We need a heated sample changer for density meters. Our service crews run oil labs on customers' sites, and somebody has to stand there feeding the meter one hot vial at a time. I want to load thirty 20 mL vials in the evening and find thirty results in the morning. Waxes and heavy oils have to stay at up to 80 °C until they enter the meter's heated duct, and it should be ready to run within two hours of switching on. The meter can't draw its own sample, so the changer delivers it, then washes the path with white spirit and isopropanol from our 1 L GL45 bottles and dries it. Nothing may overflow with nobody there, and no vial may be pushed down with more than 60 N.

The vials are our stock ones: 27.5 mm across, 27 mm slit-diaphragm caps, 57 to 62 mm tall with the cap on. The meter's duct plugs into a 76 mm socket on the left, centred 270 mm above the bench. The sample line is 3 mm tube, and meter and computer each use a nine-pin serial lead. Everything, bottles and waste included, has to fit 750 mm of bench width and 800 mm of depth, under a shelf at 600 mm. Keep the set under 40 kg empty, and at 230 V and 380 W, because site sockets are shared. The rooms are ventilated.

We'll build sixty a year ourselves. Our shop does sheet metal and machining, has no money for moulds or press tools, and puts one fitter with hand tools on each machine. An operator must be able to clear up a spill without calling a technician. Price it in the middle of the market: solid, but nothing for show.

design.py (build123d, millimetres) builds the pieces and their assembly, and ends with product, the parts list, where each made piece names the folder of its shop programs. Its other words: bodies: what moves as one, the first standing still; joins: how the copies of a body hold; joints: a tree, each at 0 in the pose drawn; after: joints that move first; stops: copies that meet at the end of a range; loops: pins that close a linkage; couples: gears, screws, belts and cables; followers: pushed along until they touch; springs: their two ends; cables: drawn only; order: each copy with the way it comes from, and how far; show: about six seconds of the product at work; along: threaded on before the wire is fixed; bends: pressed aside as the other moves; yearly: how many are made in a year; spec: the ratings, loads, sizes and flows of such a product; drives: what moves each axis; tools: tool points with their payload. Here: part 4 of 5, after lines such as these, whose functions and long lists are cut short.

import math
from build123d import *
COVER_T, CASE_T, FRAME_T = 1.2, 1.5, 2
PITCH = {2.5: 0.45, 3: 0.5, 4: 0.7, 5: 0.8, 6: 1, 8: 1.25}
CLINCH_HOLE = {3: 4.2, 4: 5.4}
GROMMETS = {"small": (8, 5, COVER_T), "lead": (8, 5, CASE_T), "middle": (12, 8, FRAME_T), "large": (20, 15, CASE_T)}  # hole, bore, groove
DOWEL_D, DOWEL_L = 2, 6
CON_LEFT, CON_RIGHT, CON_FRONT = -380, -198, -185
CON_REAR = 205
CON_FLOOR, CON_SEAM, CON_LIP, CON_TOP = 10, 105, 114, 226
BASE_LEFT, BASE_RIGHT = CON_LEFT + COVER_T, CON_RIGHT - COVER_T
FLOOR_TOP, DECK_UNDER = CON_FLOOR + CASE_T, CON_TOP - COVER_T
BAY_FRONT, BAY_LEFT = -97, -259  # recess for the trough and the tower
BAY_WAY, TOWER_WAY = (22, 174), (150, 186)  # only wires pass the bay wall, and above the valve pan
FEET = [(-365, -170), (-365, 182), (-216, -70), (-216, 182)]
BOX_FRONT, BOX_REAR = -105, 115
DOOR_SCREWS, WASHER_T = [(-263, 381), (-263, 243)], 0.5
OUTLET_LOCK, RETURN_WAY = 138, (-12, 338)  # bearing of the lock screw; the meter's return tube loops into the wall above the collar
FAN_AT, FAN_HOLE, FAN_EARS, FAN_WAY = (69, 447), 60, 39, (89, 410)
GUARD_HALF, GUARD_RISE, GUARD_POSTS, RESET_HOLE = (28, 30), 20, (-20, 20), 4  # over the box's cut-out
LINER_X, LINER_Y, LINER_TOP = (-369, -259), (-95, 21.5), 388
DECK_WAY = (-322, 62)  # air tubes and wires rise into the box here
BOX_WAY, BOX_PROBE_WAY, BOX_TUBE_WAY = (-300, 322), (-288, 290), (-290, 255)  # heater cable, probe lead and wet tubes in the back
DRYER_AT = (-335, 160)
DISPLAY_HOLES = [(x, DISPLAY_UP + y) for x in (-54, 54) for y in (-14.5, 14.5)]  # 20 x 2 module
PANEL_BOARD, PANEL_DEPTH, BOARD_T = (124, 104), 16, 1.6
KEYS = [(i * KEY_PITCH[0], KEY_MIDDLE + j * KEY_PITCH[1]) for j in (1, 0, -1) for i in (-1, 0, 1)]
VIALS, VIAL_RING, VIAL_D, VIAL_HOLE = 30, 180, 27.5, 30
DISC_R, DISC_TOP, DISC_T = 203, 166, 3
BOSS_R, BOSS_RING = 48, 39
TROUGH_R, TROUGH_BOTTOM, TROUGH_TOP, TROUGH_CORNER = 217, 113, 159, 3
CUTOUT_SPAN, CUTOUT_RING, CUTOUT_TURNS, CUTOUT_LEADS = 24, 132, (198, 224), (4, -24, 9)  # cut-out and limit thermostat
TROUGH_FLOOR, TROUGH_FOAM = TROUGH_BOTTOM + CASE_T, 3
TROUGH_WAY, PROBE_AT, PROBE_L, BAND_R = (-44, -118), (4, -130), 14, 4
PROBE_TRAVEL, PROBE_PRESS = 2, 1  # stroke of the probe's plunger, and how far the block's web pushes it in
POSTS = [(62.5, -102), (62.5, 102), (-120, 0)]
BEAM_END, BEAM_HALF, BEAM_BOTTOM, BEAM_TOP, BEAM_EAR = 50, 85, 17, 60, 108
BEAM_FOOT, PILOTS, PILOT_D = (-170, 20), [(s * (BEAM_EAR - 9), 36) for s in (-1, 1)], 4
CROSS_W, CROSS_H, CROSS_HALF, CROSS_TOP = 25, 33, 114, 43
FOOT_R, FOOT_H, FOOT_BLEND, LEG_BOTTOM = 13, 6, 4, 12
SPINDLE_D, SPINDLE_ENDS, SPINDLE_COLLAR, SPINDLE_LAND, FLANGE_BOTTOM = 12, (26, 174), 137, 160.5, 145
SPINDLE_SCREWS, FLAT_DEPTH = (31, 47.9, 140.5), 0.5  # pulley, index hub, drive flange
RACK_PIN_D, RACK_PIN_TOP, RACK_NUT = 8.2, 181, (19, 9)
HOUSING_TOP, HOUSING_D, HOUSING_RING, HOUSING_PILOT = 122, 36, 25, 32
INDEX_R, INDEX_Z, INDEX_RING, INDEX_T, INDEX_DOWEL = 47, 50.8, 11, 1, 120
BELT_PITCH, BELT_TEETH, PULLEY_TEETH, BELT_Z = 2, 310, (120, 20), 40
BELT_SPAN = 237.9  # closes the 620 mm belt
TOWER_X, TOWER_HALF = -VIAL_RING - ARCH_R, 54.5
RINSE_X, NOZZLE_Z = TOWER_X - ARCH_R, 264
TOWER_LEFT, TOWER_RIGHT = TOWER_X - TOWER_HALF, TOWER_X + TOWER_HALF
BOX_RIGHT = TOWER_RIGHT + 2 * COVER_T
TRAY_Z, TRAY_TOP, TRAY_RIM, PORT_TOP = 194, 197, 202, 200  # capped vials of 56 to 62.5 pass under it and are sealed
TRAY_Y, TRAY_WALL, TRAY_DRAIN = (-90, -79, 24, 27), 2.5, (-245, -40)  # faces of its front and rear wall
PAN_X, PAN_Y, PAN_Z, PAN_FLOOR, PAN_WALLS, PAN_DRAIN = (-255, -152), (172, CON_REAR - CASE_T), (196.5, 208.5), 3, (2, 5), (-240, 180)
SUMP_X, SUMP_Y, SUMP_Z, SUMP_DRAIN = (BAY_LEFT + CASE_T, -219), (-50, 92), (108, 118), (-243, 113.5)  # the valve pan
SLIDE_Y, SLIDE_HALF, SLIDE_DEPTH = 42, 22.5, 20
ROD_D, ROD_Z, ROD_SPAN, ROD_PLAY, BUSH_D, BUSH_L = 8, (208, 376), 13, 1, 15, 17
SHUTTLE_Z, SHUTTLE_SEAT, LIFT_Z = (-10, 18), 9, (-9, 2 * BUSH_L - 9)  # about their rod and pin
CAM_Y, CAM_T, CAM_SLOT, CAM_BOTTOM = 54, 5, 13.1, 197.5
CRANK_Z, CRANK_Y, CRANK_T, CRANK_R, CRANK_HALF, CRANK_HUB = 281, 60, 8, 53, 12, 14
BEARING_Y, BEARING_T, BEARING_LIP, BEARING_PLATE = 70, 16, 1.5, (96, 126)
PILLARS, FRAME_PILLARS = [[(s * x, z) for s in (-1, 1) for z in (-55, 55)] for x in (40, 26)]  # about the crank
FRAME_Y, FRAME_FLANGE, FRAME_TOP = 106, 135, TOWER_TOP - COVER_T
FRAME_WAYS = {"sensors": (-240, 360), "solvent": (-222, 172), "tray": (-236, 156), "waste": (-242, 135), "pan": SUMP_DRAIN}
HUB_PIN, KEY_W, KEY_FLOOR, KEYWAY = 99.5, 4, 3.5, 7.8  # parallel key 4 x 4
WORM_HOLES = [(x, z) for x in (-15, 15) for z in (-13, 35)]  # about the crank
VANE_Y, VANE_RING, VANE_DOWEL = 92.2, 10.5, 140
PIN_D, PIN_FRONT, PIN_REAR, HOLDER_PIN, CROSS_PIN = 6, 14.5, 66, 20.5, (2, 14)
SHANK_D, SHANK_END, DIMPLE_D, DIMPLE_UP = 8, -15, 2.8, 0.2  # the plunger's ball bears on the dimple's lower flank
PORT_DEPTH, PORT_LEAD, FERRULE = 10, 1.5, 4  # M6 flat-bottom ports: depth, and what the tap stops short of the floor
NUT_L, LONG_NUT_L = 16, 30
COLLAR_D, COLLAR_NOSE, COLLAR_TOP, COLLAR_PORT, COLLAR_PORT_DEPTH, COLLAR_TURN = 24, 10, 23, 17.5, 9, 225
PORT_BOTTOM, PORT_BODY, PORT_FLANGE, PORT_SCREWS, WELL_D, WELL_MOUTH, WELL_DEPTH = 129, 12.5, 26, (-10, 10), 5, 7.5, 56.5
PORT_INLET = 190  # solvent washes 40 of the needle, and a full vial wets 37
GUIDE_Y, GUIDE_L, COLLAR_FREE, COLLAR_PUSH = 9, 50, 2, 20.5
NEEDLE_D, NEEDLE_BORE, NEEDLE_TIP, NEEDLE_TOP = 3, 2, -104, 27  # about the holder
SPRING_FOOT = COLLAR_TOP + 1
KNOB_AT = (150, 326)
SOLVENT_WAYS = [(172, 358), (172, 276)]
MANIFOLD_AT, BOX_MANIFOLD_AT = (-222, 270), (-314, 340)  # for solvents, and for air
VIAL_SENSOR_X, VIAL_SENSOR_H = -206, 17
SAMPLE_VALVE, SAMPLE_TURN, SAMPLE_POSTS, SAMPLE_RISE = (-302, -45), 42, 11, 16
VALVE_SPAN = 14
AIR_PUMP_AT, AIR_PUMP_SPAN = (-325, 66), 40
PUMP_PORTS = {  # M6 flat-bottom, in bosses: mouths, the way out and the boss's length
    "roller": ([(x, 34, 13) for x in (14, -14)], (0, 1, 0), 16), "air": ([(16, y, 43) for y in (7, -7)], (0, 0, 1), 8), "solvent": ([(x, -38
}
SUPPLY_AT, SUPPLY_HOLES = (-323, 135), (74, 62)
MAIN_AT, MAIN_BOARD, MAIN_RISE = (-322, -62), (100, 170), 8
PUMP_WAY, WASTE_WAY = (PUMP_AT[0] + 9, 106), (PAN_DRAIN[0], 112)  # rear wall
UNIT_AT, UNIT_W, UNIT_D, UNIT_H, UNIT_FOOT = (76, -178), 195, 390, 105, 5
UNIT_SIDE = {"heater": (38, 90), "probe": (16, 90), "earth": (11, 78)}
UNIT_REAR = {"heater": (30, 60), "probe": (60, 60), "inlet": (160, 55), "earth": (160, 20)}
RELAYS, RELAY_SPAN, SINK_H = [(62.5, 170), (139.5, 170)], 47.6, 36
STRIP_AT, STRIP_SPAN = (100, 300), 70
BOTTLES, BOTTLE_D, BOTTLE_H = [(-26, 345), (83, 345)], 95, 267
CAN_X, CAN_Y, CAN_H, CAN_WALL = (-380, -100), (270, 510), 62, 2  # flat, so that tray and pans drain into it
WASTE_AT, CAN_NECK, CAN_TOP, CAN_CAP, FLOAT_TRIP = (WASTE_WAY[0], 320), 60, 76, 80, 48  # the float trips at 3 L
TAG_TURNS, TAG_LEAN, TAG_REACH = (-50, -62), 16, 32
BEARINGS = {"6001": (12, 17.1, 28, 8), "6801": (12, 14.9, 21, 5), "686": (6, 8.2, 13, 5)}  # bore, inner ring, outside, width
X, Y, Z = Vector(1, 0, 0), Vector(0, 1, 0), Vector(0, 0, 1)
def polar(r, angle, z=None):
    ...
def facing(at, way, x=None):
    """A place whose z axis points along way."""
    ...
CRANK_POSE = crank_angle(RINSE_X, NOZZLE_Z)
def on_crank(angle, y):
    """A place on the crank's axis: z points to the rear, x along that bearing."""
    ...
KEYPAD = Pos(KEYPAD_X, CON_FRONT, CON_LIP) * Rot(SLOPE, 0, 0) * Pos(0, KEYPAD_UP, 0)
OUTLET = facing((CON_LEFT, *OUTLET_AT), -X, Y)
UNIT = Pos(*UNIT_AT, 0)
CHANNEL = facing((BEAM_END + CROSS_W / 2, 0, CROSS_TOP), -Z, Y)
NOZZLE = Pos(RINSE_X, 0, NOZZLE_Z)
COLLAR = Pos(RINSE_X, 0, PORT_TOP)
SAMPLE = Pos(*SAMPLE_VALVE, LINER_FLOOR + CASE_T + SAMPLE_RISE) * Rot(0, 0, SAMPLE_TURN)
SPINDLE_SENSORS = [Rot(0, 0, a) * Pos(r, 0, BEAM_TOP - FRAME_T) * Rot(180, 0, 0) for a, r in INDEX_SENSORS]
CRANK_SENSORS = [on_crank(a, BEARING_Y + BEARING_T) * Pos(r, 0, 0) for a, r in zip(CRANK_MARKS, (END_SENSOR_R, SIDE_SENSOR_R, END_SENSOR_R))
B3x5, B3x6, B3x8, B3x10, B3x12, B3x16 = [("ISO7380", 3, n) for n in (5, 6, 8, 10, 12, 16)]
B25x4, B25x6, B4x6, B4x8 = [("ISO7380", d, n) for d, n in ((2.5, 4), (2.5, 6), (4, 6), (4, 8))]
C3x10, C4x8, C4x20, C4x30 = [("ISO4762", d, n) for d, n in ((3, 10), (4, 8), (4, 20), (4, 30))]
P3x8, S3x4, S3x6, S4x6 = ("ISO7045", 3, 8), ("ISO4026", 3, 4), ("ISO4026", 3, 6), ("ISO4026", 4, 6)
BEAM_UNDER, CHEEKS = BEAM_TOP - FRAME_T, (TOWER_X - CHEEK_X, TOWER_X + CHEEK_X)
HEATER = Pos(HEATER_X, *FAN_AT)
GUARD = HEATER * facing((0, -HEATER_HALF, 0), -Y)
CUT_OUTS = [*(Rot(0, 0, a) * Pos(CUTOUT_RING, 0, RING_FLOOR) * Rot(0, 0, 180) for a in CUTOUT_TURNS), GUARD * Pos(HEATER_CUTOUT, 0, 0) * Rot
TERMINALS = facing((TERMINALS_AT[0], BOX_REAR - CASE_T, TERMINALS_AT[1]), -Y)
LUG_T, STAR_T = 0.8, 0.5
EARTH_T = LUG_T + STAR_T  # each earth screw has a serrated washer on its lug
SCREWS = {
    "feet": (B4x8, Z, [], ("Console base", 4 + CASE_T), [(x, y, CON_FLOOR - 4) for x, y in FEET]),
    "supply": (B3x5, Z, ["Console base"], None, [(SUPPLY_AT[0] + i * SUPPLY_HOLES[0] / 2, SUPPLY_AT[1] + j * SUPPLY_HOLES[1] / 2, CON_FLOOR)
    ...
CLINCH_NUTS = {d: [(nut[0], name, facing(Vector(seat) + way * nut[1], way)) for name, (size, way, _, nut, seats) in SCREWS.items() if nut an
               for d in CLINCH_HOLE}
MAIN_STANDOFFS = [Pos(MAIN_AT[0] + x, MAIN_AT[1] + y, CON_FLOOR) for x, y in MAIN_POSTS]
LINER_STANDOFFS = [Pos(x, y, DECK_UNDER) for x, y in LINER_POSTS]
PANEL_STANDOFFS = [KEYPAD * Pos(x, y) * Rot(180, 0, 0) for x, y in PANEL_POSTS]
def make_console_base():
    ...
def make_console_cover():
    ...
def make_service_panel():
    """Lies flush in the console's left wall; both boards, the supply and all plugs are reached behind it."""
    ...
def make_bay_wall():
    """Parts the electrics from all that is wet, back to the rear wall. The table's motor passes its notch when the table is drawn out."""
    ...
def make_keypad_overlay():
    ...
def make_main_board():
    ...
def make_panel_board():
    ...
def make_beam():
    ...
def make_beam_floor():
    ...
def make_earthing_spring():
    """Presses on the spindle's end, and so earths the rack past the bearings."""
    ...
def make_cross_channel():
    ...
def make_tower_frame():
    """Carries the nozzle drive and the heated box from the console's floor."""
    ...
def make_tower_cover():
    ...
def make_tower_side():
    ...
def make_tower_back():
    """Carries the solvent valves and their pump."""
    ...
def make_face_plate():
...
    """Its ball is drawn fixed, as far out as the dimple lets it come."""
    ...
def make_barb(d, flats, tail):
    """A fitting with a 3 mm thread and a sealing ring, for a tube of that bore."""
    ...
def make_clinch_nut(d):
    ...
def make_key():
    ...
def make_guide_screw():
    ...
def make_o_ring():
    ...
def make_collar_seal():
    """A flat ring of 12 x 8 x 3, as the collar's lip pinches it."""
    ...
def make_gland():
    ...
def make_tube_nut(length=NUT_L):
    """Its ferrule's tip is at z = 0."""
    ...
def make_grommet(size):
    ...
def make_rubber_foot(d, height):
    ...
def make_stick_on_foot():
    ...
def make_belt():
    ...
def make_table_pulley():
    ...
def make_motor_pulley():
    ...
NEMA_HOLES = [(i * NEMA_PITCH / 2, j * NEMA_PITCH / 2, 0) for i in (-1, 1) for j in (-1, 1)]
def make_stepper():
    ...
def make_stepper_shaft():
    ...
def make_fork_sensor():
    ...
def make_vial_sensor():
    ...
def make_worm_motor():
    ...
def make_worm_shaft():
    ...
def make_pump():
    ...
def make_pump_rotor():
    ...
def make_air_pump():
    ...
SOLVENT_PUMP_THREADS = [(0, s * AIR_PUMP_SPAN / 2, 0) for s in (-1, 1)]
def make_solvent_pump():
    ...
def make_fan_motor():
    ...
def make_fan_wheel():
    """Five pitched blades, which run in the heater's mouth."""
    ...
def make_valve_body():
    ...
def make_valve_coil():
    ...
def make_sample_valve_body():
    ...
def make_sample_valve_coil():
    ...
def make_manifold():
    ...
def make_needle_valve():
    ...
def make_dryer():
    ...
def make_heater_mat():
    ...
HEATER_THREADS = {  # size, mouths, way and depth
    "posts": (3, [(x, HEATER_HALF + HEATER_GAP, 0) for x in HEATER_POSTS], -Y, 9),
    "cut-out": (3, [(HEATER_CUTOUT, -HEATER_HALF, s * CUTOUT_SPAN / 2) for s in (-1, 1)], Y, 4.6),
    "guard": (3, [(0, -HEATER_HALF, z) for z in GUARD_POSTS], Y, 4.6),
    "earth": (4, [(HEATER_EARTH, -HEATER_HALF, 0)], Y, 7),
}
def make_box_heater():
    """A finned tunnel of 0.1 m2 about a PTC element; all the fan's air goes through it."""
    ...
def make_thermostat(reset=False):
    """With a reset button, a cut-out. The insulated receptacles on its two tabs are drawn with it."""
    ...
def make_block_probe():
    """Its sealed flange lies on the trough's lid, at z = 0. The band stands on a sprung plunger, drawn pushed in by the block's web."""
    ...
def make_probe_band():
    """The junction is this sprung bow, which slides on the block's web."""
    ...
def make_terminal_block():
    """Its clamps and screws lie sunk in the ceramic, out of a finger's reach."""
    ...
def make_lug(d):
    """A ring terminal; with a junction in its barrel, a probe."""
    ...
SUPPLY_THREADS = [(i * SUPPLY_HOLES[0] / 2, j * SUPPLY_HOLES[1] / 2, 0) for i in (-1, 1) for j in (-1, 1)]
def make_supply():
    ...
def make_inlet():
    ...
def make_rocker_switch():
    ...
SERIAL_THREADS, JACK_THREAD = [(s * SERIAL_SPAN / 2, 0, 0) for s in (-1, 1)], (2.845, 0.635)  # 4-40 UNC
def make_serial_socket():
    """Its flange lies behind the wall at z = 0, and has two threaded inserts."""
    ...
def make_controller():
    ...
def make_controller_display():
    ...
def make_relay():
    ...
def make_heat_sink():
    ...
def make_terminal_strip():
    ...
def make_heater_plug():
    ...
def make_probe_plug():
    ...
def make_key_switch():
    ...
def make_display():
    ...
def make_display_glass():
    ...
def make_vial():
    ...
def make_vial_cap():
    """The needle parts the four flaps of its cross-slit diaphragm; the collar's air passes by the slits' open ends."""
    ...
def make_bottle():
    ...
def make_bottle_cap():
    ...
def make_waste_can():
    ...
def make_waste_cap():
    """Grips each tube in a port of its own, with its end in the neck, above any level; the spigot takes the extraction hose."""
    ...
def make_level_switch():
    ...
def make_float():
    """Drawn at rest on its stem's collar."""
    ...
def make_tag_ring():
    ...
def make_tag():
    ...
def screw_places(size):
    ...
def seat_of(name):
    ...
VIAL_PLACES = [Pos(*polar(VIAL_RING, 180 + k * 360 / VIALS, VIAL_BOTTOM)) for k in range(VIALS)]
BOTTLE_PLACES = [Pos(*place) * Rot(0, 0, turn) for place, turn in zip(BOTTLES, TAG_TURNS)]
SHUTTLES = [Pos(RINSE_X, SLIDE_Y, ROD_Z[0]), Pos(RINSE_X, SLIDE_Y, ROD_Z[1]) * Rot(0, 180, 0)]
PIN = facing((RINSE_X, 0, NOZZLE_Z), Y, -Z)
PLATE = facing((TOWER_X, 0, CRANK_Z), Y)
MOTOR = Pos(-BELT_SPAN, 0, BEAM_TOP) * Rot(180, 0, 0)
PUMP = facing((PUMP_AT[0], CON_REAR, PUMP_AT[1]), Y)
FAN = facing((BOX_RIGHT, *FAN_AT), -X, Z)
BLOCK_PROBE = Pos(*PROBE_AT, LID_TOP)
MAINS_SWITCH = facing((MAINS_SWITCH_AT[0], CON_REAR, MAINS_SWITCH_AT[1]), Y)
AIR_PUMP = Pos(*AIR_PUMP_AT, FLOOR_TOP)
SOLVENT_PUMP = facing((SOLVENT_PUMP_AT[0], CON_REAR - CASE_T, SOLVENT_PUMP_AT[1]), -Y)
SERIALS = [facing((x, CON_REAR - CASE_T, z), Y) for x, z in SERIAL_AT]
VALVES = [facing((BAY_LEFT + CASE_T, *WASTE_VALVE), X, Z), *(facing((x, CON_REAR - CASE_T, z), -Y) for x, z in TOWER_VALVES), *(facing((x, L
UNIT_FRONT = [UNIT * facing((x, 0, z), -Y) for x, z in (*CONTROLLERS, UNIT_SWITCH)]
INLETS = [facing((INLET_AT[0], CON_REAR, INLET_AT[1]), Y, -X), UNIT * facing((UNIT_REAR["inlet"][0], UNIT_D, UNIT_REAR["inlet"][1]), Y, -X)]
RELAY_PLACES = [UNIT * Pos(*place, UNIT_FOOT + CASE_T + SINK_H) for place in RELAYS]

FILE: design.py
MANIFOLDS = [facing((x, y - CASE_T, z), -Y) for (x, z), y in ((MANIFOLD_AT, CON_REAR), (BOX_MANIFOLD_AT, LINER_Y[1]))]
PLUGS = {name: [UNIT * facing((0, *UNIT_SIDE[name]), -X), UNIT * facing((UNIT_REAR[name][0], UNIT_D, UNIT_REAR[name][1]), Y)] for name in ("heater", "probe")}
LUGS = {name: facing(Vector(seat_of(name)) + SCREWS[name][1] * (EARTH_T if "earth" in name else LUG_T), -SCREWS[name][1], lead) for name, lead in
        (("console earth", -Z), ("unit earth", -Z), ("inlet earth", -X), ("table earth", X - Y), ("box earth", Z), ("heater earth", -Z), ("back earth", Z), ("box probe", X))}
EARTHS = [place for name, place in LUGS.items() if "earth" in name]  # three cold, four hot
LARGE_GROMMETS = [*(facing((x, CON_REAR, z), Y) for x, z in (PUMP_WAY, WASTE_WAY)), facing((BAY_LEFT + CASE_T, *BAY_WAY), X), Pos(*DECK_WAY, CON_TOP), OUTLET,
                  facing((BAY_LEFT + CASE_T, *TOWER_WAY), X), facing((BOX_TUBE_WAY[0], BOX_REAR, BOX_TUBE_WAY[1]), Y)]
LEAD_GROMMETS = [facing((BOX_RIGHT, *FAN_WAY), X), facing((LINER_X[0] + CASE_T, *RETURN_WAY), X), facing((BOX_PROBE_WAY[0], BOX_REAR, BOX_PROBE_WAY[1]), Y),
                 Pos(*PROBE_AT, TROUGH_FLOOR), GUARD * facing((-GUARD_HALF[0], 0, CUTOUT_LEADS[2]), -X)]
GLANDS = [facing((*TROUGH_WAY, TROUGH_BOTTOM), -Z), facing((BOX_WAY[0], BOX_REAR, BOX_WAY[1]), Y)]
CRANK_BEARINGS = [PLATE * Pos(0, 0, BEARING_Y + z) for z in (BEARING_LIP, BEARING_T - BEARINGS["6801"][3])]
TUBE_NUTS = [COLLAR * facing(PORT_WAY * (COLLAR_D / 2 - COLLAR_PORT_DEPTH) + Z * COLLAR_PORT, PORT_WAY),
             facing((RINSE_X, 0, PORT_BOTTOM + PORT_DEPTH), -Z),
             *(place * facing(mouth, PUMP_PORTS[kind][1]) * Pos(0, 0, -PORT_DEPTH)
               for kind, place, used in (("roller", PUMP, 1), ("air", AIR_PUMP, 2), ("solvent", SOLVENT_PUMP, 2)) for mouth in PUMP_PORTS[kind][0][:used])]
DRAINS = [facing((*TRAY_DRAIN, TRAY_Z), -Z), facing((*PAN_DRAIN, PAN_Z[0]), -Z), facing((SUMP_DRAIN[0], SUMP_Y[1], SUMP_DRAIN[1]), Y)]
WASHERS = [PIN * Pos(0, 0, PIN_REAR), *(facing(seat_of(name), Y) for name in ("door top", "door bottom"))]
RINSE_INLET = facing((RINSE_X, PORT_BODY / 2 - FLAT_DEPTH, PORT_INLET), Y)
DOWELS = [Pos(*polar(INDEX_RING, INDEX_DOWEL, INDEX_Z + 1.5 - DOWEL_L)), on_crank(CRANK_POSE, VANE_Y - 0.5) * Pos(*polar(VANE_RING, VANE_DOWEL))]
LIFT_ROD, PILLAR_LONG = ROD_Z[1] - ROD_Z[0] - 2 * (SHUTTLE_SEAT + ROD_PLAY), FRAME_Y - BEARING_Y - BEARING_T

if __name__ == "__main__":
    screw = {size: make_screw(*size) for size, *_ in SCREWS.values()}
    inner_6001, outer_6001 = make_bearing("6001")
    inner_6801, outer_6801 = make_bearing("6801")
    clinch_m3, clinch_m4, gland, star_washer = make_clinch_nut(3), make_clinch_nut(4), make_gland(), make_ring(4.3, 8, STAR_T)
    pilot, dowel, cross_pin, drain = make_pilot_pin(), make_pin(DOWEL_D, DOWEL_L), make_spring_pin(*CROSS_PIN), make_barb(5, 7, 4)
    standoff = {length: make_ring(3, CLINCH_HOLE[3], length) for length in (MAIN_RISE, 12, PANEL_DEPTH)}
    nut_m4, nut_m8, nut_m12, jack_post = make_nut(4, 7, 3.2), make_nut(8, 13, 4), make_nut(12, 18, 6), make_hexagon_post(JACK_THREAD[0], 4.75, 4.8, 6, 4)
    large_grommet, small_grommet, lead_grommet = make_grommet("large"), make_grommet("small"), make_grommet("lead")
    rubber_foot, stick_on_foot, key_switch, serial_socket = make_rubber_foot(18, CON_FLOOR), make_stick_on_foot(), make_key_switch(), make_serial_socket()
    post, leg, levelling_foot, ring_spacer = make_post(), make_leg(), make_levelling_foot(), make_ring_spacer()
    cheek, shuttle_block, short_pillar, long_pillar, roller_spacer = make_cheek(), make_shuttle_block(), make_short_pillar(), make_hexagon_post(4, 7, PILLAR_LONG, 8, 8), make_roller_spacer()
    shift_rod, lift_rod, roller = make_pin(ROD_D - 0.01, 2 * TOWER_HALF), make_pin(ROD_D - 0.01, LIFT_ROD), make_ring(PIN_D, 13, 5)
    long_bush, short_bush = make_ring(ROD_D + 0.02, BUSH_D - 0.02, 2 * SLIDE_HALF), make_ring(ROD_D + 0.02, BUSH_D - 0.02, BUSH_L)
    fork_sensor, valve_body, valve_coil, tube_nut, cut_out, manifold = make_fork_sensor(), make_valve_body(), make_valve_coil(), make_tube_nut(), make_thermostat(reset=True), make_manifold()
    inlet, rocker_switch, controller, controller_display, relay = make_inlet(), make_rocker_switch(), make_controller(), make_controller_display(), make_relay()
    heater_plug, probe_plug, heat_sink, earth_lug = make_heater_plug(), make_probe_plug(), make_heat_sink(), make_lug(4)
    washer, guard_post, middle_grommet = make_ring(3.2, 7, WASHER_T), make_hexagon_post(3, 5.5, GUARD_RISE, 6, 6), make_grommet("middle")
    vial, vial_cap, bottle, bottle_cap, tag_ring, tag = make_vial(), make_vial_cap(), make_bottle(), make_bottle_cap(), make_tag_ring(), make_tag()
    assembly = Compound(children=[
        Location() * make_console_base(),  # Console base-1
        Location() * make_console_cover(),  # Console cover-1
        Location() * make_service_panel(),  # Service panel-1
        Location() * make_bay_wall(),  # Bay wall-1
        *[Pos(*place) * rubber_foot for place in FEET],  # Rubber foot
        KEYPAD * make_keypad_overlay(),  # Keypad overlay-1
        KEYPAD * Pos(0, 0, -PANEL_DEPTH - BOARD_T) * make_panel_board(),  # Panel board-1
        *[KEYPAD * Pos(*place) * key_switch for place in KEYS[:6] + KEYS[7:8]],  # Grey key
        KEYPAD * Pos(*KEYS[6]) * key_switch,  # Stop key-1
        KEYPAD * Pos(*KEYS[8]) * key_switch,  # Start key-1
        KEYPAD * make_display(),  # Display-1
        KEYPAD * make_display_glass(),  # Display glass-1
        Pos(*MAIN_AT, CON_FLOOR + MAIN_RISE) * make_main_board(),  # Main board-1
        Pos(*SUPPLY_AT, FLOOR_TOP) * make_supply(),  # Supply-1
        AIR_PUMP * make_air_pump(),  # Air pump-1
        PUMP * make_pump(),  # Pump-1
        PUMP * make_pump_rotor(),  # Pump rotor-1
        Pos(*DRYER_AT, CON_TOP) * make_dryer(),  # Dryer-1
        *[place * serial_socket for place in SERIALS],  # Serial socket
        *[place * Pos(x, y, CASE_T) * jack_post for place in SERIALS for x, y, _ in SERIAL_THREADS],  # Jack post
        *[facing((BASE_RIGHT - CASE_T, y, z), X) * pilot for y, z in PILOTS],  # Pilot pin
        INLETS[0] * inlet,  # Mains inlet-1
        MAINS_SWITCH * rocker_switch,  # Rocker switch-1

        Location() * make_beam(),  # Beam-1
        Location() * make_beam_floor(),  # Beam floor-1
        Pos(*BEAM_FOOT) * make_rubber_foot(20, BEAM_BOTTOM),  # Beam foot-1
        Location() * make_earthing_spring(),  # Earthing spring-1
        CHANNEL * make_cross_channel(),  # Cross channel-1
        *[Pos(*place) * post for place in POSTS[:2]],  # Post
        Pos(*POSTS[2]) * make_left_post(),  # Left post-1
        *[Pos(*place) * leg for place in POSTS[:2]],  # Leg
        *[Pos(*place) * levelling_foot for place in POSTS[:2]],  # Levelling foot
        Location() * make_spindle_housing(),  # Spindle housing-1
        *[Pos(0, 0, z) * inner_6001 for z in (BEAM_TOP, HOUSING_TOP - 8)],  # Spindle bearing inner ring
        *[Pos(0, 0, z) * outer_6001 for z in (BEAM_TOP, HOUSING_TOP - 8)],  # Spindle bearing outer ring
        Location() * make_spindle(),  # Spindle-1
        Location() * make_spindle_spacer(),  # Spindle spacer-1
        Location() * make_index_hub(),  # Index hub-1
        Location() * make_index_disc(),  # Index disc-1
        *[place * dowel for place in DOWELS],  # Dowel
        Location() * make_table_pulley(),  # Table pulley-1
        Pos(-BELT_SPAN, 0, 0) * make_motor_pulley(),  # Motor pulley-1
        Pos(0, 0, BELT_Z) * make_belt(),  # Belt-1
        MOTOR * make_stepper(),  # Table motor-1
        MOTOR * make_stepper_shaft(),  # Table motor shaft-1
        *[place * fork_sensor for place in SPINDLE_SENSORS + CRANK_SENSORS],  # Fork sensor

        Location() * make_trough_shell(),  # Trough shell-1
        Location() * make_trough_rim(),  # Trough rim-1
        Location() * make_trough_floor_insulation(),  # Trough floor insulation-1
        Location() * make_trough_wall_insulation(),  # Trough wall insulation-1
        *[Pos(*place) * ring_spacer for place in POSTS],  # Ring spacer
        Location() * make_heat_ring(),  # Heat ring-1
        Location() * make_heater_mat(),  # Heater mat-1
        Location() * make_clamp_ring(),  # Clamp ring-1
        Location() * make_trough_lid(),  # Trough lid-1
        Location() * make_lid_neck(),  # Lid neck-1
        Location() * make_lid_gasket(),  # Lid gasket-1
        Location() * make_rim_gasket(),  # Rim gasket-1
        CUT_OUTS[0] * cut_out,  # Table cut-out-1
        CUT_OUTS[1] * make_thermostat(),  # Limit thermostat-1
        BLOCK_PROBE * make_block_probe(),  # Block probe-1
        BLOCK_PROBE * make_probe_band(),  # Probe band-1

        Location() * make_drive_flange(),  # Drive flange-1
        Pos(BOSS_RING, 0, 0) * make_rack_pin(),  # Rack pin-1
        Location() * make_rack_boss(),  # Rack boss-1
        Location() * make_rack_nut(),  # Rack nut-1
        Location() * make_vial_disc(),  # Vial disc-1
        Location() * make_vial_block(),  # Vial block-1
        *[place * vial for place in VIAL_PLACES],  # Vial
        *[place * vial_cap for place in VIAL_PLACES],  # Vial cap

        Location() * make_tower_frame(),  # Tower frame-1
        Location() * make_tower_cover(),  # Tower cover-1
        Location() * make_tower_side(),  # Tower side-1
        Location() * make_tower_back(),  # Tower back-1
        Location() * make_face_plate(),  # Face plate-1
        Location() * make_tongue(),  # Tongue-1
        Location() * make_drip_tray(),  # Drip tray-1
        Location() * make_leak_pan(),  # Leak pan-1
        Location() * make_valve_pan(),  # Valve pan-1
        *[place * drain for place in DRAINS],  # Drain barb
        Location() * make_cam_plate(),  # Cam plate-1
        *[Pos(x, 0, 0) * cheek for x in CHEEKS],  # Cheek
        *[facing((TOWER_LEFT, SLIDE_Y, z), X) * shift_rod for z in ROD_Z],  # Shift rod
        *[place * shuttle_block for place in SHUTTLES],  # Shuttle block
        *[facing((RINSE_X - SLIDE_HALF, SLIDE_Y, z), X) * long_bush for z in ROD_Z],  # Long ball bush
        *[Pos(RINSE_X + s * ROD_SPAN, SLIDE_Y, ROD_Z[0] + SHUTTLE_SEAT + ROD_PLAY) * lift_rod for s in (-1, 1)],  # Lift rod
        Pos(RINSE_X, SLIDE_Y, NOZZLE_Z) * make_lift_block(),  # Lift block-1
        *[Pos(RINSE_X + s * ROD_SPAN, SLIDE_Y, NOZZLE_Z + LIFT_Z[0] + z) * short_bush for z in (0, BUSH_L) for s in (-1, 1)],  # Ball bush
        PIN * make_nozzle_pin(),  # Nozzle pin-1
        *[Pos(RINSE_X, y, NOZZLE_Z) * cross_pin for y in (SLIDE_Y, HOLDER_PIN)],  # Cross pin
        *[PIN * Pos(0, 0, y - 2) * roller_spacer for y in (CAM_Y, PIN_REAR - 5)],  # Roller spacer
        *[PIN * Pos(0, 0, y) * roller for y in (CAM_Y, PIN_REAR - 5)],  # Roller
        *[place * washer for place in WASHERS],  # Washer
        on_crank(CRANK_POSE, CRANK_Y) * make_crank(),  # Crank-1
        on_crank(CRANK_POSE, CRANK_Y) * make_key(),  # Parallel key-1
        on_crank(CRANK_POSE, 0) * make_crank_shaft(),  # Crank shaft-1
        on_crank(CRANK_POSE, HUB_PIN) * Rot(0, 90, 0) * make_spring_pin(3, 24),  # Hub pin-1
        on_crank(CRANK_POSE, VANE_Y) * make_vane(),  # Vane-1
        PLATE * Pos(0, 0, BEARING_Y) * make_bearing_plate(),  # Bearing plate-1
        *[place * inner_6801 for place in CRANK_BEARINGS],  # Crank bearing inner ring
        *[place * outer_6801 for place in CRANK_BEARINGS],  # Crank bearing outer ring
        PLATE * Pos(0, 0, BEARING_Y) * make_bearing_spacer(),  # Bearing spacer-1
        *[PLATE * Pos(*place, CAM_Y + CAM_T) * short_pillar for place in PILLARS],  # Short pillar
        *[PLATE * Pos(*place, BEARING_Y + BEARING_T) * long_pillar for place in FRAME_PILLARS],  # Long pillar
        facing((TOWER_X, FRAME_Y + FRAME_T, CRANK_Z), -Y) * make_worm_motor(),  # Nozzle motor-1
        on_crank(CRANK_POSE, FRAME_Y + FRAME_T) * make_worm_shaft(),  # Nozzle motor shaft-1
        NOZZLE * make_holder(),  # Holder-1
        NOZZLE * make_nozzle_body(),  # Nozzle body-1
        NOZZLE * facing((SHANK_D / 2 + 0.05, 0, 0), -X) * make_ball_plunger(),  # Ball plunger-1
        NOZZLE * make_needle(),  # Needle-1
        NOZZLE * Pos(0, 0, NEEDLE_TOP) * make_tube_nut(LONG_NUT_L),  # Long tube nut-1

        COLLAR * make_collar(),  # Collar-1
        COLLAR * make_collar_seal(),  # Collar seal-1
        COLLAR * Pos(0, 0, COLLAR_TOP - 1) * make_o_ring(),  # O-ring-1
        COLLAR * make_spring_seat(),  # Spring seat-1
        COLLAR * Pos(0, 0, SPRING_FOOT) * make_collar_spring(),  # Collar spring-1
        COLLAR * Pos(0, GUIDE_Y, COLLAR_TOP) * make_guide_screw(),  # Guide screw-1
        Pos(RINSE_X, 0, 0) * make_rinse_port(),  # Rinse port-1
        RINSE_INLET * make_barb(3, 5, 2),  # Inlet barb-1
        *[place * tube_nut for place in TUBE_NUTS],  # Tube nut
        Pos(VIAL_SENSOR_X, 0, TRAY_Z) * make_vial_sensor(),  # Vial sensor-1
        facing((TOWER_RIGHT + COVER_T, *KNOB_AT), X) * make_needle_valve(),  # Needle valve-1
        *[place * manifold for place in MANIFOLDS],  # Manifold
        SOLVENT_PUMP * make_solvent_pump(),  # Solvent pump-1
        *[place * valve_body for place in VALVES[:-1]],  # Valve body
        *[place * valve_coil for place in VALVES[:-1]],  # Valve coil
        VALVES[-1] * valve_body,  # Vent valve body-1
        VALVES[-1] * valve_coil,  # Vent valve coil-1

        Location() * make_box_back(),  # Box back-1
        Location() * make_box_cover(),  # Box cover-1
        Location() * make_skirt(),  # Skirt-1
        Location() * make_hood(),  # Hood-1
        Location() * make_hood_floor(),  # Hood floor-1
        Location() * make_door(),  # Door-1
        Location() * make_liner(),  # Liner-1
        Location() * make_partition(),  # Partition-1
        Location() * make_left_pane(),  # Left pane-1
        Location() * make_right_pane(),  # Right pane-1
        Location() * make_floor_insulation(),  # Floor insulation-1
        Location() * make_back_insulation(),  # Back insulation-1
        Location() * make_left_insulation(),  # Left insulation-1
        Location() * make_top_insulation(),  # Top insulation-1
        BOX_SLOPE * Pos(0, 0, -COVER_T) * make_slope_insulation(),  # Slope insulation-1
        OUTLET * make_outlet_collar(),  # Outlet collar-1
        SAMPLE * make_sample_valve_body(),  # Sample valve body-1
        SAMPLE * make_sample_valve_coil(),  # Sample valve coil-1
        HEATER * make_box_heater(),  # Box heater-1
        CUT_OUTS[2] * cut_out,  # Box cut-out-1
        *[GUARD * Pos(0, y, 0) * guard_post for y in GUARD_POSTS],  # Guard post
        GUARD * make_cut_out_guard(),  # Cut-out guard-1
        TERMINALS * make_terminal_block(),  # Terminal block-1
        FAN * make_fan_motor(),  # Fan motor-1
        FAN * make_fan_wheel(),  # Fan wheel-1

        UNIT * make_unit_case(),  # Unit case-1
        UNIT * make_unit_lid(),  # Unit lid-1
        *[UNIT * Pos(x, y, UNIT_FOOT) * stick_on_foot for x in (20, UNIT_W - 20) for y in (30, UNIT_D - 30)],  # Stick-on foot
        *[place * controller for place in UNIT_FRONT[:2]],  # Controller
        *[place * controller_display for place in UNIT_FRONT[:2]],  # Controller display
        UNIT_FRONT[2] * rocker_switch,  # Rocker switch-2
        INLETS[1] * inlet,  # Mains inlet-2
        *[place * Pos(0, 0, -SINK_H) * heat_sink for place in RELAY_PLACES],  # Heat sink
        *[place * relay for place in RELAY_PLACES],  # Solid-state relay
        UNIT * Pos(*STRIP_AT, UNIT_FOOT + CASE_T) * make_terminal_strip(),  # Terminal strip-1
        *[place * heater_plug for place in PLUGS["heater"]],  # Heater plug
        *[place * probe_plug for place in PLUGS["probe"]],  # Probe plug
        *[place * earth_lug for place in EARTHS[:3]],  # Earth lug
        *[place * earth_lug for place in EARTHS[3:]],  # Hot earth lug
        *[place * Pos(0, 0, LUG_T) * star_washer for place in EARTHS],  # Serrated washer
        LUGS["box probe"] * make_lug(3),  # Thermocouple-1

        *[place * bottle for place in BOTTLE_PLACES],  # Bottle
        *[place * bottle_cap for place in BOTTLE_PLACES],  # Bottle cap
        *[place * tag_ring for place in BOTTLE_PLACES],  # Tag ring
        *[place * Pos(TAG_REACH, 0, BOTTLE_H + 0.6) * Rot(0, -TAG_LEAN, 0) * tag for place in BOTTLE_PLACES],  # Tag
        Location() * make_waste_can(),  # Waste can-1
        Pos(*WASTE_AT) * make_waste_cap(),  # Waste cap-1
        Pos(*WASTE_AT) * make_level_switch(),  # Level switch-1
        Pos(*WASTE_AT) * make_float(),  # Float-1

        *[place * large_grommet for place in LARGE_GROMMETS],  # Large grommet
        *[facing((x, FRAME_Y + FRAME_T, z), Y) * middle_grommet for x, z in FRAME_WAYS.values()],  # Middle grommet
        *[place * lead_grommet for place in LEAD_GROMMETS],  # Lead grommet
        *[place * small_grommet for place in (*(facing((TOWER_RIGHT + COVER_T, y, z), X) for y, z in SOLVENT_WAYS), facing((CON_LEFT, *RETURN_WAY), -X))],  # Small grommet
        *[place * gland for place in GLANDS],  # Cable gland
        *[place * Pos(0, 0, -CASE_T - 6) * nut_m12 for place in GLANDS],  # Gland nut
        *[place * clinch_m3 for *_, place in CLINCH_NUTS[3]],  # Clinch nut M3
        *[place * clinch_m4 for *_, place in CLINCH_NUTS[4]],  # Clinch nut M4
        *[facing((BEAM_END + FRAME_T, y, z), X) * nut_m4 for _, y, z in SCREWS["cross channel"][4]],  # Nut M4
        *[place * standoff[MAIN_RISE] for place in MAIN_STANDOFFS],  # Standoff M3x8
        *[place * standoff[12] for place in LINER_STANDOFFS],  # Standoff M3x12
        *[place * standoff[PANEL_DEPTH] for place in PANEL_STANDOFFS],  # Standoff M3x16
        *[place * nut_m8 for place in (*(Pos(*post_at, LEG_BOTTOM - 4) for post_at in POSTS[:2]), facing((TOWER_RIGHT, *KNOB_AT), -X))],  # Thin nut M8
        *[place * nut_m12 for place in (Pos(*DRYER_AT, DECK_UNDER - 6), *(place * Pos(0, 0, -CASE_T - 6) for place in (*PLUGS["heater"], BLOCK_PROBE)))],  # Thin nut M12
        *[place * screw[B25x4] for place in screw_places(B25x4)],  # Button screw M2.5x4
        *[place * screw[B25x6] for place in screw_places(B25x6)],  # Button screw M2.5x6
        *[place * screw[B3x5] for place in screw_places(B3x5)],  # Button screw M3x5
        *[place * screw[B3x6] for place in screw_places(B3x6)],  # Button screw M3x6
        *[place * screw[B3x8] for place in screw_places(B3x8)],  # Button screw M3x8
        *[place * screw[B3x10] for place in screw_places(B3x10)],  # Button screw M3x10
        *[place * screw[B3x12] for place in screw_places(B3x12)],  # Button screw M3x12
        *[place * screw[B3x16] for place in screw_places(B3x16)],  # Button screw M3x16
        *[place * screw[B4x6] for place in screw_places(B4x6)],  # Button screw M4x6
        *[place * screw[B4x8] for place in screw_places(B4x8)],  # Button screw M4x8
        *[place * screw[P3x8] for place in screw_places(P3x8)],  # Pan screw M3x8
        *[place * screw[C3x10] for place in screw_places(C3x10)],  # Cap screw M3x10
        *[place * screw[C4x8] for place in screw_places(C4x8)],  # Cap screw M4x8
        *[place * screw[C4x20] for place in screw_places(C4x20)],  # Cap screw M4x20
        *[place * screw[C4x30] for place in screw_places(C4x30)],  # Cap screw M4x30
        *[place * screw[S3x4] for place in screw_places(S3x4)],  # Set screw M3x4
        *[place * screw[S3x6] for place in screw_places(S3x6)],  # Set screw M3x6
        *[place * screw[S4x6] for place in screw_places(S4x6)],  # Set screw M4x6
    ])


def screw_name(size):
    standard, d, length = size
    return f"{dict(ISO7380='Button', ISO7045='Pan', ISO4762='Cap', ISO4026='Set')[standard]} screw M{d}x{length}"


def screws(*groups):
    """The copies that fasten these things."""
    names, count = [], {}
    for group, (size, _, _, _, seats) in SCREWS.items():
        first = count.get(size, 0)
        count[size] = first + len(seats)
        if group in groups:
            names += [f"{screw_name(size)}-{first + k + 1}" for k in range(len(seats))]
    return names


def copies(*names):
    """"Post" is Post-1; "Post 1-2" is Post-1 and Post-2."""
    found = []
    for name in names:
        piece, _, span = name.rpartition(" ")
        first, _, last = span.partition("-")
        found += [f"{piece}-{k}" for k in range(int(first), int(last or first) + 1)] if first.isdigit() else [name if name[0] == "@" else name + "-1"]
    return found


def put(way, travel, *names):
    return {"put": copies(*names), "from": list(way), "travel": travel}


def round_corner(step, *path):
    """The same step by several straight moves, from the place outward."""
    return {"put": step["put"], "path": [list(move) for move in path]}


def first(*names):
    return {"put": copies(*names)}


def drive(*groups):
    return [{"put": screws(group), "from": list(-SCREWS[group][1]), "travel": SCREWS[group][0][2] + 2} for group in groups]


def clinch_nuts(sheet):
    """The nuts that are pressed into a sheet, by the screws that they take."""
    found = {}
    for d, nuts in CLINCH_NUTS.items():
        for k, (holder, name, _) in enumerate(nuts, 1):
            if holder == sheet:
                found.setdefault(name, []).append(f"Clinch nut M{d}-{k}")
    return found


def clinched(sheet):
    """A sheet as the first step of its group, and then its clinch nuts."""
    return [first(sheet), *({"put": nuts, "from": list(SCREWS[name][1]), "travel": 4} for name, nuts in clinch_nuts(sheet).items())]


def group(name, *steps):
    return {"group": name, "steps": list(steps)}


def joined(how, holder, *names):
    return [[copy, *copies(holder), how] for copy in copies(*names)]


def thread(male, d, start, end, pitch=None):
    return {"male": male, "d": d, "pitch": pitch or PITCH[d], "from": list(start), "to": list(end)}


def females(d, starts, way, depth):
    return [thread(False, d, start, Vector(start) + way * depth) for start in starts]


def port_threads(kind):
    mouths, way, _ = PUMP_PORTS[kind]
    return females(6, mouths, -Vector(way), PORT_DEPTH - PORT_LEAD)


def made(material, finish, *names, **more):
    return {name: {"folder": name.lower().replace(" ", "_").replace("-", "_"), "material": material, "finish": finish, **more} for name in names}


def unit(bought, material, finish, grams, **more):
    return {"bought": bought, "material": material, "finish": finish, "grams": grams, **more}


LIGHT, DARK, BLACK, COATED = "#dedbd8 paint", "#262832 paint", "#1b191d paint", "#3a3c3e paint"
STEEL, STAINLESS, SHEET_ALUMINIUM, CAST_ALUMINIUM = "steel DC01", "stainless steel 304", "aluminium 5052-H32", "aluminium A356"
CARBON_STEEL, BAR_STAINLESS, ALUMINIUM, LAMINATE = "steel C45", "stainless steel 303", "aluminium 6061-T6", "phenolic laminate"
STEPPER = "stepper motor NEMA 17, 34 long, 1.8 degrees, 1.3 A, 0.26 N m"
WORM_MOTOR = "worm gear motor 24 V 15 rpm, 3.5 N m, 0.6 A, self-locking, shaft 8 with cross hole 3"
ROLLER_PUMP = "peristaltic pump, three rollers, solvent-proof tube, 1 bar, M6 flat-bottom ports, with gear motor 24 V 100 rpm, 0.35 N m, 0.4 A"
OVEN_FAN = "hot-air fan motor 230 V 10 W, shaded pole, 2400 rpm, with axial wheel 56"
SMALL_VALVE, VENT_VALVE = [f"solenoid valve, two ways, normally {rest}, 24 V 2.6 W, PTFE wetted, for 3 mm tube, to 100 C" for rest in ("closed", "open")]
LARGE_VALVE = "solenoid valve, three ways, 24 V 7 W, PTFE body, for 3 mm tube, to 100 C"
LCD = "LCD module 20 x 2 with backlight, 5 V, on four pillars"
CONTROLLER = "temperature controller 48 x 48, 100 to 240 V, type K input, output for a solid-state relay"
KEY_SWITCH = "key switch 12 x 12, 24 V 50 mA, with {} cap 23 x 14.5"
SLIDING_PROBE = f"thermocouple type K for moving surfaces, band on a sprung plunger, {PROBE_TRAVEL} mm travel, 1 N, sealed body M12 x 1, to 250 C"
WASTE_CAN = "flat waste can 3.5 L, 280 x 240 x 62, with closed tube cap, seven ports and a vent"
LEVEL_SWITCH = "float switch, sealed reed, 5 V 10 mA, opens when it rises, stem M8"
VIAL, BOTTLE = "sample vial 20 mL with cross-slit diaphragm screw cap", "solvent bottle 1 L, GL45, amber, with tube cap and tag"

PIECES = {
    **made(STEEL, DARK, "Console base", "Bay wall", "Beam", "Beam floor", "Unit case", "Unit lid"),
    **made("mild steel S235", DARK, "Cross channel"),
    **made(STEEL, LIGHT, "Console cover", "Service panel", "Tower cover", "Tower side", "Tower back", "Face plate", "Tongue", "Box back", "Box cover", "Skirt", "Hood", "Hood floor"),
    **made(STEEL, "zinc steel", "Tower frame"),
    **made(STEEL, BLACK, "Trough shell"),
    **made(CARBON_STEEL, "blackened steel", "Cam plate", "Crank"),
    **made(STAINLESS, "chrome", "Vial disc"),
    **made(STAINLESS, "stainless steel", "Index disc", "Vane", "Nozzle body", "Needle", "Collar spring"),
    **made(BAR_STAINLESS, "stainless steel", "Left post", "Rack pin", "Crank shaft", "Nozzle pin", "Roller spacer", "Spring seat", "Collar", "Rinse port"),
    **made(BAR_STAINLESS, "stainless steel", "Spindle", threads=[thread(True, 8, (0, 0, DISC_TOP - 1), (0, 0, SPINDLE_ENDS[1]))]),
    **made(BAR_STAINLESS, "stainless steel", "Rack nut", threads=females(8, [(0, 0, DISC_TOP)], Z, RACK_NUT[1])),
    **made(BAR_STAINLESS, "stainless steel", "Post", threads=[thread(True, 8, (0, 0, CROSS_TOP - 11), (0, 0, CROSS_TOP - FRAME_T))]),
    **made(BAR_STAINLESS, "stainless steel", "Leg", threads=females(8, [(0, 0, LEG_BOTTOM)], Z, CROSS_TOP - FRAME_T - LEG_BOTTOM)),
    **made(BAR_STAINLESS, "stainless steel", "Levelling foot", threads=[thread(True, 8, (0, 0, FOOT_H + 2), (0, 0, LEG_BOTTOM + 14))]),
    **made(ALUMINIUM, "aluminium", "Spindle housing", "Index hub", "Drive flange", "Cheek", "Shuttle block", "Lift block", "Bearing plate", "Bearing spacer",
           "Spindle spacer", "Short pillar", "Holder", "Drip tray", "Leak pan", "Valve pan"),
    **made(SHEET_ALUMINIUM, "aluminium", "Liner", "Clamp ring", "Cut-out guard"),
    **made(SHEET_ALUMINIUM, "black anodised", "Trough lid"),
    **made(ALUMINIUM, "black anodised", "Lid neck"),
    **made("phosphor bronze", "phosphor bronze", "Earthing spring", flexible=True),
    **made(CAST_ALUMINIUM, COATED, "Heat ring"),
    **made(ALUMINIUM, COATED, "Vial block"),
    **made(LAMINATE, "#b08d6e plastic", "Partition", "Rack boss", "Ring spacer"),
    **made(LAMINATE, "#2b2d3a plastic", "Trough rim"),
    **made("acetal (POM)", "#c4c6cf plastic", "Outlet collar"),
    **made("PC", "#94688e clear", "Door"),
    **made("PC", "clear", "Left pane", "Right pane"),
    **made("PET", "#2f3048 plastic", "Keypad overlay"),
    **made("foam", "#6e6c70 foam", "Floor insulation", "Back insulation", "Left insulation", "Slope insulation", "Top insulation", "Trough floor insulation", "Trough wall insulation"),
    **made("foam", "#2a2a2c foam", "Rim gasket", "Lid gasket"),
    **made("FR4", "green", "Main board", "Panel board"),

    **{screw_name(size): {"bought": "{} M{}x{}".format(*size), "finish": "stainless steel"} for size, *_ in SCREWS.values()},
    **{f"Clinch nut M{d}": {"bought": f"CLINCH M{d}"} for d in (3, 4)},
    **{f"Standoff M3x{length}": {"bought": f"STANDOFF M3x{length}"} for length in (MAIN_RISE, 12, PANEL_DEPTH)},
    **{f"{name} bearing {side} ring": {"bought": f"BEARING {size}"} for name, size in (("Spindle", 6001), ("Crank", 6801)) for side in ("inner", "outer")},
    "Pilot pin": unit("self-clinching pilot pin 4 x 8, stainless", "stainless steel", "stainless steel", 0.9),
    "Dowel": {"bought": f"ISO2338 {DOWEL_D}x{DOWEL_L}"},
    "Cross pin": unit("spring pin 2 x 14, slotted, ISO 8752", "spring steel", "oiled spring steel", 0.2),
    "Hub pin": unit("spring pin 3 x 24, slotted, ISO 8752", "spring steel", "oiled spring steel", 0.8),
    "Ball plunger": unit("ball plunger M5 x 12, slot, stainless, heavy spring, 19 to 29 N", "stainless steel", "stainless steel", 1.5, threads=[thread(True, 5, (0, 0, 0), (0, 0, -12))]),
    "Long pillar": unit("hexagon standoff M4, 20 long, one end male, brass", "brass", "brass", 7.2,
                        threads=[thread(True, 4, (0, 0, 0), (0, 0, -8)), *females(4, [(0, 0, PILLAR_LONG)], -Z, 8)]),
    "Guard post": unit("hexagon standoff M3, 20 long, one end male, brass", "brass", "brass", 4.4,
                       threads=[thread(True, 3, (0, 0, 0), (0, 0, -6)), *females(3, [(0, 0, GUARD_RISE)], -Z, 6)]),
    "Jack post": unit("D-sub jack post 4-40 UNC, hexagon 4.8 long, stud 6", "brass", "nickel", 0.8, threads=[thread(True, JACK_THREAD[0], (0, 0, 0), (0, 0, -6), JACK_THREAD[1])]),
    "Serrated washer": unit("serrated lock washer DIN 6798 A 4.3, stainless", "stainless steel", "stainless steel", 0.13),  # its teeth are left out
    "Nut M4": {"bought": "ISO4032 M4"},
    "Gland nut": {"bought": "ISO4035 M12x1.5"},
    "Cable gland": unit("cable gland M12 x 1.5, cable 3.5 to 7 mm, nickel-plated brass, silicone seal", "brass", "nickel", 17, threads=[thread(True, 12, (0, 0, 0), (0, 0, -8), 1.5)]),
    "Thin nut M8": {"bought": "ISO4035 M8"},
    "Thin nut M12": {"bought": "ISO4035 M12x1"},
    "Washer": {"bought": "ISO7089 M3"},
    "Roller": {"bought": "BEARING 686"},  # its outer ring rolls; drawn as one piece
    "O-ring": {"bought": "ORING 3x1.5", "material": "rubber FKM"},
    "Collar seal": unit("flat sealing ring 12 x 8 x 3, 55 Shore A", "rubber FKM", "black rubber", 0.3),
    "Stick-on foot": {"bought": "FOOT 12x5"},
    "Rubber foot": unit("rubber foot 18 x 10 for an M4 screw, with steel washer", "rubber", "black rubber", 2.5),
    "Beam foot": unit("rubber foot 20 x 17 for an M4 screw, with steel washer", "rubber", "black rubber", 4.5),
    **{f"{size.title()} grommet": unit(f"rubber grommet for a {hole} mm hole, {hole} x {bore}", "rubber", "black rubber", hole / 10) for size, (hole, bore, _) in GROMMETS.items() if size != "lead"},
    "Lead grommet": unit("silicone grommet for a {0} mm hole, {0} x {1}, to 200 C".format(*GROMMETS["lead"]), "silicone", "black rubber", 0.4),
    "Parallel key": unit("parallel key DIN 6885 A 4 x 4 x 8", "steel", "steel", 0.9),
    "Guide screw": unit("shoulder screw 4 x 50, M3, stainless", "stainless steel", "stainless steel", 6, threads=[thread(True, 3, (0, 0, 0), (0, 0, -5))]),
    "Shift rod": unit("hardened ground shaft 8 h6 x 109", "steel", "chrome", 43),
    "Lift rod": unit("hardened ground shaft 8 h6 x 148", "steel", "chrome", 58),
    "Long ball bush": unit("linear ball bush 8 x 15 x 45", "steel", "steel", 31),
    "Ball bush": unit("linear ball bush 8 x 15 x 17", "steel", "steel", 11),
    "Belt": unit("timing belt round-tooth 2 mm, 6 wide, endless, 620 long, 310 teeth", "rubber", "black rubber", 4.5),
    "Table pulley": unit("timing pulley round-tooth 2 mm, 120 teeth, bore 12", "aluminium", "aluminium", 118, threads=females(4, [(6, 0, SPINDLE_SCREWS[0])], X, 8)),
    "Motor pulley": unit("timing pulley round-tooth 2 mm, 20 teeth, bore 5", "aluminium", "aluminium", 6, threads=females(3, [(2.5, 0, BELT_Z + 8)], X, 5.5)),
    "Table motor": unit(STEPPER, "steel", "black paint", 205, threads=females(3, NEMA_HOLES, -Z, 4.5)),
    "Table motor shaft": unit(STEPPER, "steel", "steel", 9),
    "Nozzle motor": unit(WORM_MOTOR, "zinc", "zinc steel", 390, threads=females(4, [(x, y, 0) for x, y in WORM_HOLES], -Z, 7)),
    "Nozzle motor shaft": unit(WORM_MOTOR, "steel", "steel", 17),
    "Pump": unit(ROLLER_PUMP, "steel", "grey plastic", 330, threads=port_threads("roller")),
    "Pump rotor": unit(ROLLER_PUMP, "acetal", "white plastic", 22),
    "Air pump": unit("diaphragm air pump 24 V 6 W, 4 L/min, M6 flat-bottom ports", "pa6", "black plastic", 130,
                     threads=females(3, [(s * AIR_PUMP_SPAN / 2, 0, 0) for s in (-1, 1)], Z, 5.5) + port_threads("air")),
    "Solvent pump": unit("diaphragm liquid pump 24 V 3 W, 0.1 L/min, 1 bar, self-priming, PTFE and FFKM wetted, M6 flat-bottom ports", "PP", "white plastic", 80,
                         threads=females(3, SOLVENT_PUMP_THREADS, Z, 5.5) + port_threads("solvent")),
    "Fan motor": unit(OVEN_FAN, "steel", "zinc steel", 240),
    "Fan wheel": unit(OVEN_FAN, "aluminium", "aluminium", 14),
    **{f"{name} body": unit(valve, "PTFE", "#d8d2cc plastic", 12, threads=females(3, [(s * VALVE_SPAN / 2, 0, 0) for s in (-1, 1)], Z, 6))
       for name, valve in (("Valve", SMALL_VALVE), ("Vent valve", VENT_VALVE))},
    "Valve coil": unit(SMALL_VALVE, "steel", "#55565c paint", 42),
    "Vent valve coil": unit(VENT_VALVE, "steel", "#55565c paint", 42),
    "Sample valve body": unit(LARGE_VALVE, "PTFE", "white plastic", 68, threads=females(3, [(s * SAMPLE_POSTS, 0, -SAMPLE_RISE) for s in (-1, 1)], Z, 7)),
    "Sample valve coil": unit(LARGE_VALVE, "steel", "#3a3b41 paint", 290),
    "Manifold": unit("manifold, four ports for 3 mm tube, PTFE", "PTFE", "white plastic", 25, threads=females(3, [(0, y, 0) for y in (-6, 6)], Z, 5.5)),
    "Needle valve": unit("needle valve for 3 mm tube, panel thread M8, with knob", "brass", "#1d2030 plastic", 16, threads=[thread(True, 8, (0, 0, 0), (0, 0, -9))]),
    "Dryer": unit("desiccant cartridge with silica gel, panel thread M12 x 1", "PC", "#d9c9a8 plastic", 110, threads=[thread(True, 12, (0, 0, 0), (0, 0, -10), 1)]),
    **{name: unit(f"{name.lower()} M6 with ferrule for 3 mm tube, PEEK", "PEEK", "#d9d0bd plastic", grams, threads=[thread(True, 6, (0, 0, FERRULE), (0, 0, 11.5))])
       for name, grams in (("Tube nut", 0.6), ("Long tube nut", 1.4))},
    **{name: unit(f"barb fitting M{d} with sealing ring, for tube of {bore} mm bore, stainless", "stainless steel", "stainless steel", grams, threads=[thread(True, d, (0, 0, 0), (0, 0, -3))])
       for name, d, bore, grams in (("Drain barb", 5, 4, 1.5), ("Inlet barb", 3, 2, 0.6))},
    "Fork sensor": unit("fork photosensor, 5 mm slot, 5 V, with three-way plug", "PC", "black plastic", 3),
    "Vial sensor": unit("reflective photosensor, 5 V, range 20 mm", "PC", "black plastic", 3, threads=females(3, [(0, y, 0) for y in (-7.5, 7.5)], -Z, 6)),
    "Heater mat": unit("silicone heater mat 230 V 220 W, ring 394 x 326 x 1.5", "silicone", "#b4492f rubber", 90),
    "Box heater": unit("PTC air heater 230 V 100 W in a finned tunnel 62 x 62 x 100 with fan mouth, on ceramic posts", "aluminium", "aluminium", 460,
                       threads=[line for threads in HEATER_THREADS.values() for line in females(*threads)]),
    "Table cut-out": unit("ceramic bimetal thermal cut-out 150 C, 250 V 10 A, manual reset, with insulated receptacles", "steel", "white plastic", 7),
    "Limit thermostat": unit("bimetal disc thermostat 120 C, opens when hot, 250 V 10 A, with insulated receptacles", "steel", "black plastic", 7),
    "Block probe": unit(SLIDING_PROBE, "stainless steel", "stainless steel", 9, threads=[thread(True, 12, (0, 0, 0), (0, 0, -10), 1)]),
    "Probe band": unit(SLIDING_PROBE, "stainless steel", "stainless steel", 0.05, flexible=True),
    "Terminal block": unit("ceramic terminal block, eight poles, finger-safe, with bridges, 450 V 16 A, to 300 C", "ceramic", "white plastic", 62),
    "Box cut-out": unit("ceramic bimetal thermal cut-out 180 C, 250 V 10 A, manual reset, with insulated receptacles", "steel", "white plastic", 7),  # the fins run 50 K over the air
    "Thermocouple": unit("thermocouple type K in a ring lug for M3", "copper", "tin", 1.2),
    "Earth lug": unit("insulated ring terminal M4", "copper", "#2848b8 plastic", 0.8),
    "Hot earth lug": unit("uninsulated ring terminal M4, nickel-plated, to 340 C", "steel", "nickel", 0.9),
    "Supply": unit("enclosed power supply 100 to 240 V in, 24 V 2.2 A 50 W out", "aluminium", "aluminium", 230, threads=females(3, SUPPLY_THREADS, Z, 5)),
    "Mains inlet": unit("IEC appliance inlet C14, 10 A, with fuse, snap-in, 1.5 mm panel", "pa6", "black plastic", 17),
    "Rocker switch": unit("rocker switch 21 x 15, 250 V 6 A, snap-in", "pa6", "black plastic", 4),
    "Serial socket": unit("D-sub socket, nine pins, with 4-40 UNC inserts", "steel", "tin", 7,
                          threads=[thread(False, JACK_THREAD[0], start, Vector(start) - Z * 5, JACK_THREAD[1]) for start in SERIAL_THREADS]),
    "Controller": unit(CONTROLLER, "PC", "#cfd0d6 plastic", 145),
    "Controller display": unit(CONTROLLER, "PC", "#3f414c plastic", 1),
    "Solid-state relay": unit("solid-state relay 240 V 10 A, input 3 to 32 V", "PBT", "black plastic", 95),
    "Heat sink": unit("heat sink for a solid-state relay, 2.5 K/W", "aluminium", "aluminium", 265, threads=females(4, [(0, s * RELAY_SPAN / 2, SINK_H) for s in (-1, 1)], -Z, 7)),
    "Terminal strip": unit("barrier terminal strip, six ways bridged in pairs, 300 V 15 A", "PBT", "black plastic", 30),
    # Each socket and its plug are drawn as one piece
    "Heater plug": unit("circular connector, four poles, 250 V 5 A, panel socket M12 x 1 with its cable plug", "zinc", "chrome", 34, threads=[thread(True, 12, (0, 0, 0), (0, 0, -9), 1)]),
    "Probe plug": unit("miniature thermocouple connector type K, snap-in socket with its plug", "pa6", "#e0b020 plastic", 8),
    "Grey key": unit(KEY_SWITCH.format("grey"), "ABS", "#9a9fae plastic", 3),
    "Stop key": unit(KEY_SWITCH.format("orange"), "ABS", "#f5793f plastic", 3),
    "Start key": unit(KEY_SWITCH.format("green"), "ABS", "#3f8a74 plastic", 3),
    "Display": unit(LCD, "FR4", "black plastic", 42, threads=females(2.5, [(x, y, -PANEL_DEPTH) for x, y in DISPLAY_HOLES], Z, 6)),
    "Display glass": unit(LCD, "glass", "#4f8a2c plastic", 5.5),
    "Vial": unit(VIAL, "glass", "clear", 16, threads=[thread(True, 24, (0, 0, 44), (0, 0, 56), 3)]),
    "Vial cap": unit(VIAL, "PP", "white plastic", 2.2, flexible=True, threads=[thread(False, 24, (0, 0, 43), (0, 0, 56), 3)]),
    "Bottle": unit(BOTTLE, "glass", "#140a0c plastic", 550, threads=[thread(True, 45, (0, 0, 236), (0, 0, BOTTLE_H - 6), 4)]),
    "Bottle cap": unit(BOTTLE, "PP", "#1b2f96 plastic", 23, threads=[thread(False, 45, (0, 0, 234), (0, 0, BOTTLE_H - 6), 4)]),
    "Waste can": unit(WASTE_CAN, "HDPE", "white plastic", 350, threads=[thread(True, CAN_NECK, (*WASTE_AT, CAN_H + 2), (*WASTE_AT, CAN_TOP), 6)]),
    "Waste cap": unit(WASTE_CAN, "PP", "white plastic", 22, threads=[thread(False, CAN_NECK, (0, 0, CAN_H + 2), (0, 0, CAN_TOP), 6), *females(8, [(0, 0, CAN_TOP)], Z, CAN_CAP - CAN_TOP)]),
    "Level switch": unit(LEVEL_SWITCH, "PP", "white plastic", 6, threads=[thread(True, 8, (0, 0, CAN_TOP), (0, 0, CAN_CAP + 4))]),
    "Float": unit(LEVEL_SWITCH, "PP", "white plastic", 4),
    "Tag ring": unit(BOTTLE, "steel", "chrome", 1),
    "Tag": unit(BOTTLE, "PP", "white plastic", 2),
}

BODIES = {
    "frame": copies("Console base"),
    "table": copies("Spindle", "Spindle bearing inner ring 1-2", "Spindle spacer", "Index hub", "Index disc", "Table pulley", "Drive flange", "Rack pin", "Rack boss", "Rack nut", "Vial disc",
                    "Vial block", "Dowel 1", f"Vial 1-{VIALS}", f"Vial cap 1-{VIALS}")
             + screws("index disc", "index hub", "table pulley", "drive flange", "rack boss"),
    "table rotor": copies("Table motor shaft", "Motor pulley") + screws("motor pulley"),
    "crank": copies("Crank shaft", "Crank", "Parallel key", "Vane", "Crank bearing inner ring 1-2", "Bearing spacer", "Nozzle motor shaft", "Hub pin", "Dowel 2") + screws("vane", "crank"),
    "shuttle": copies("Shuttle block 1-2", "Long ball bush 1-2", "Lift rod 1-2") + screws("lift rods"),
    "lift": copies("Lift block", "Ball bush 1-4", "Nozzle pin", "Cross pin 1-2", "Roller spacer 1-2", "Roller 1-2", "Washer", "Holder", "Ball plunger", "Nozzle body", "Needle",
                   "Long tube nut", "Collar spring") + screws("rollers"),
    "collar": copies("Collar", "Collar seal", "O-ring", "Spring seat", "Guide screw", "Tube nut 1"),
    "pump rotor": copies("Pump rotor"),
    "fan wheel": copies("Fan wheel"),
}
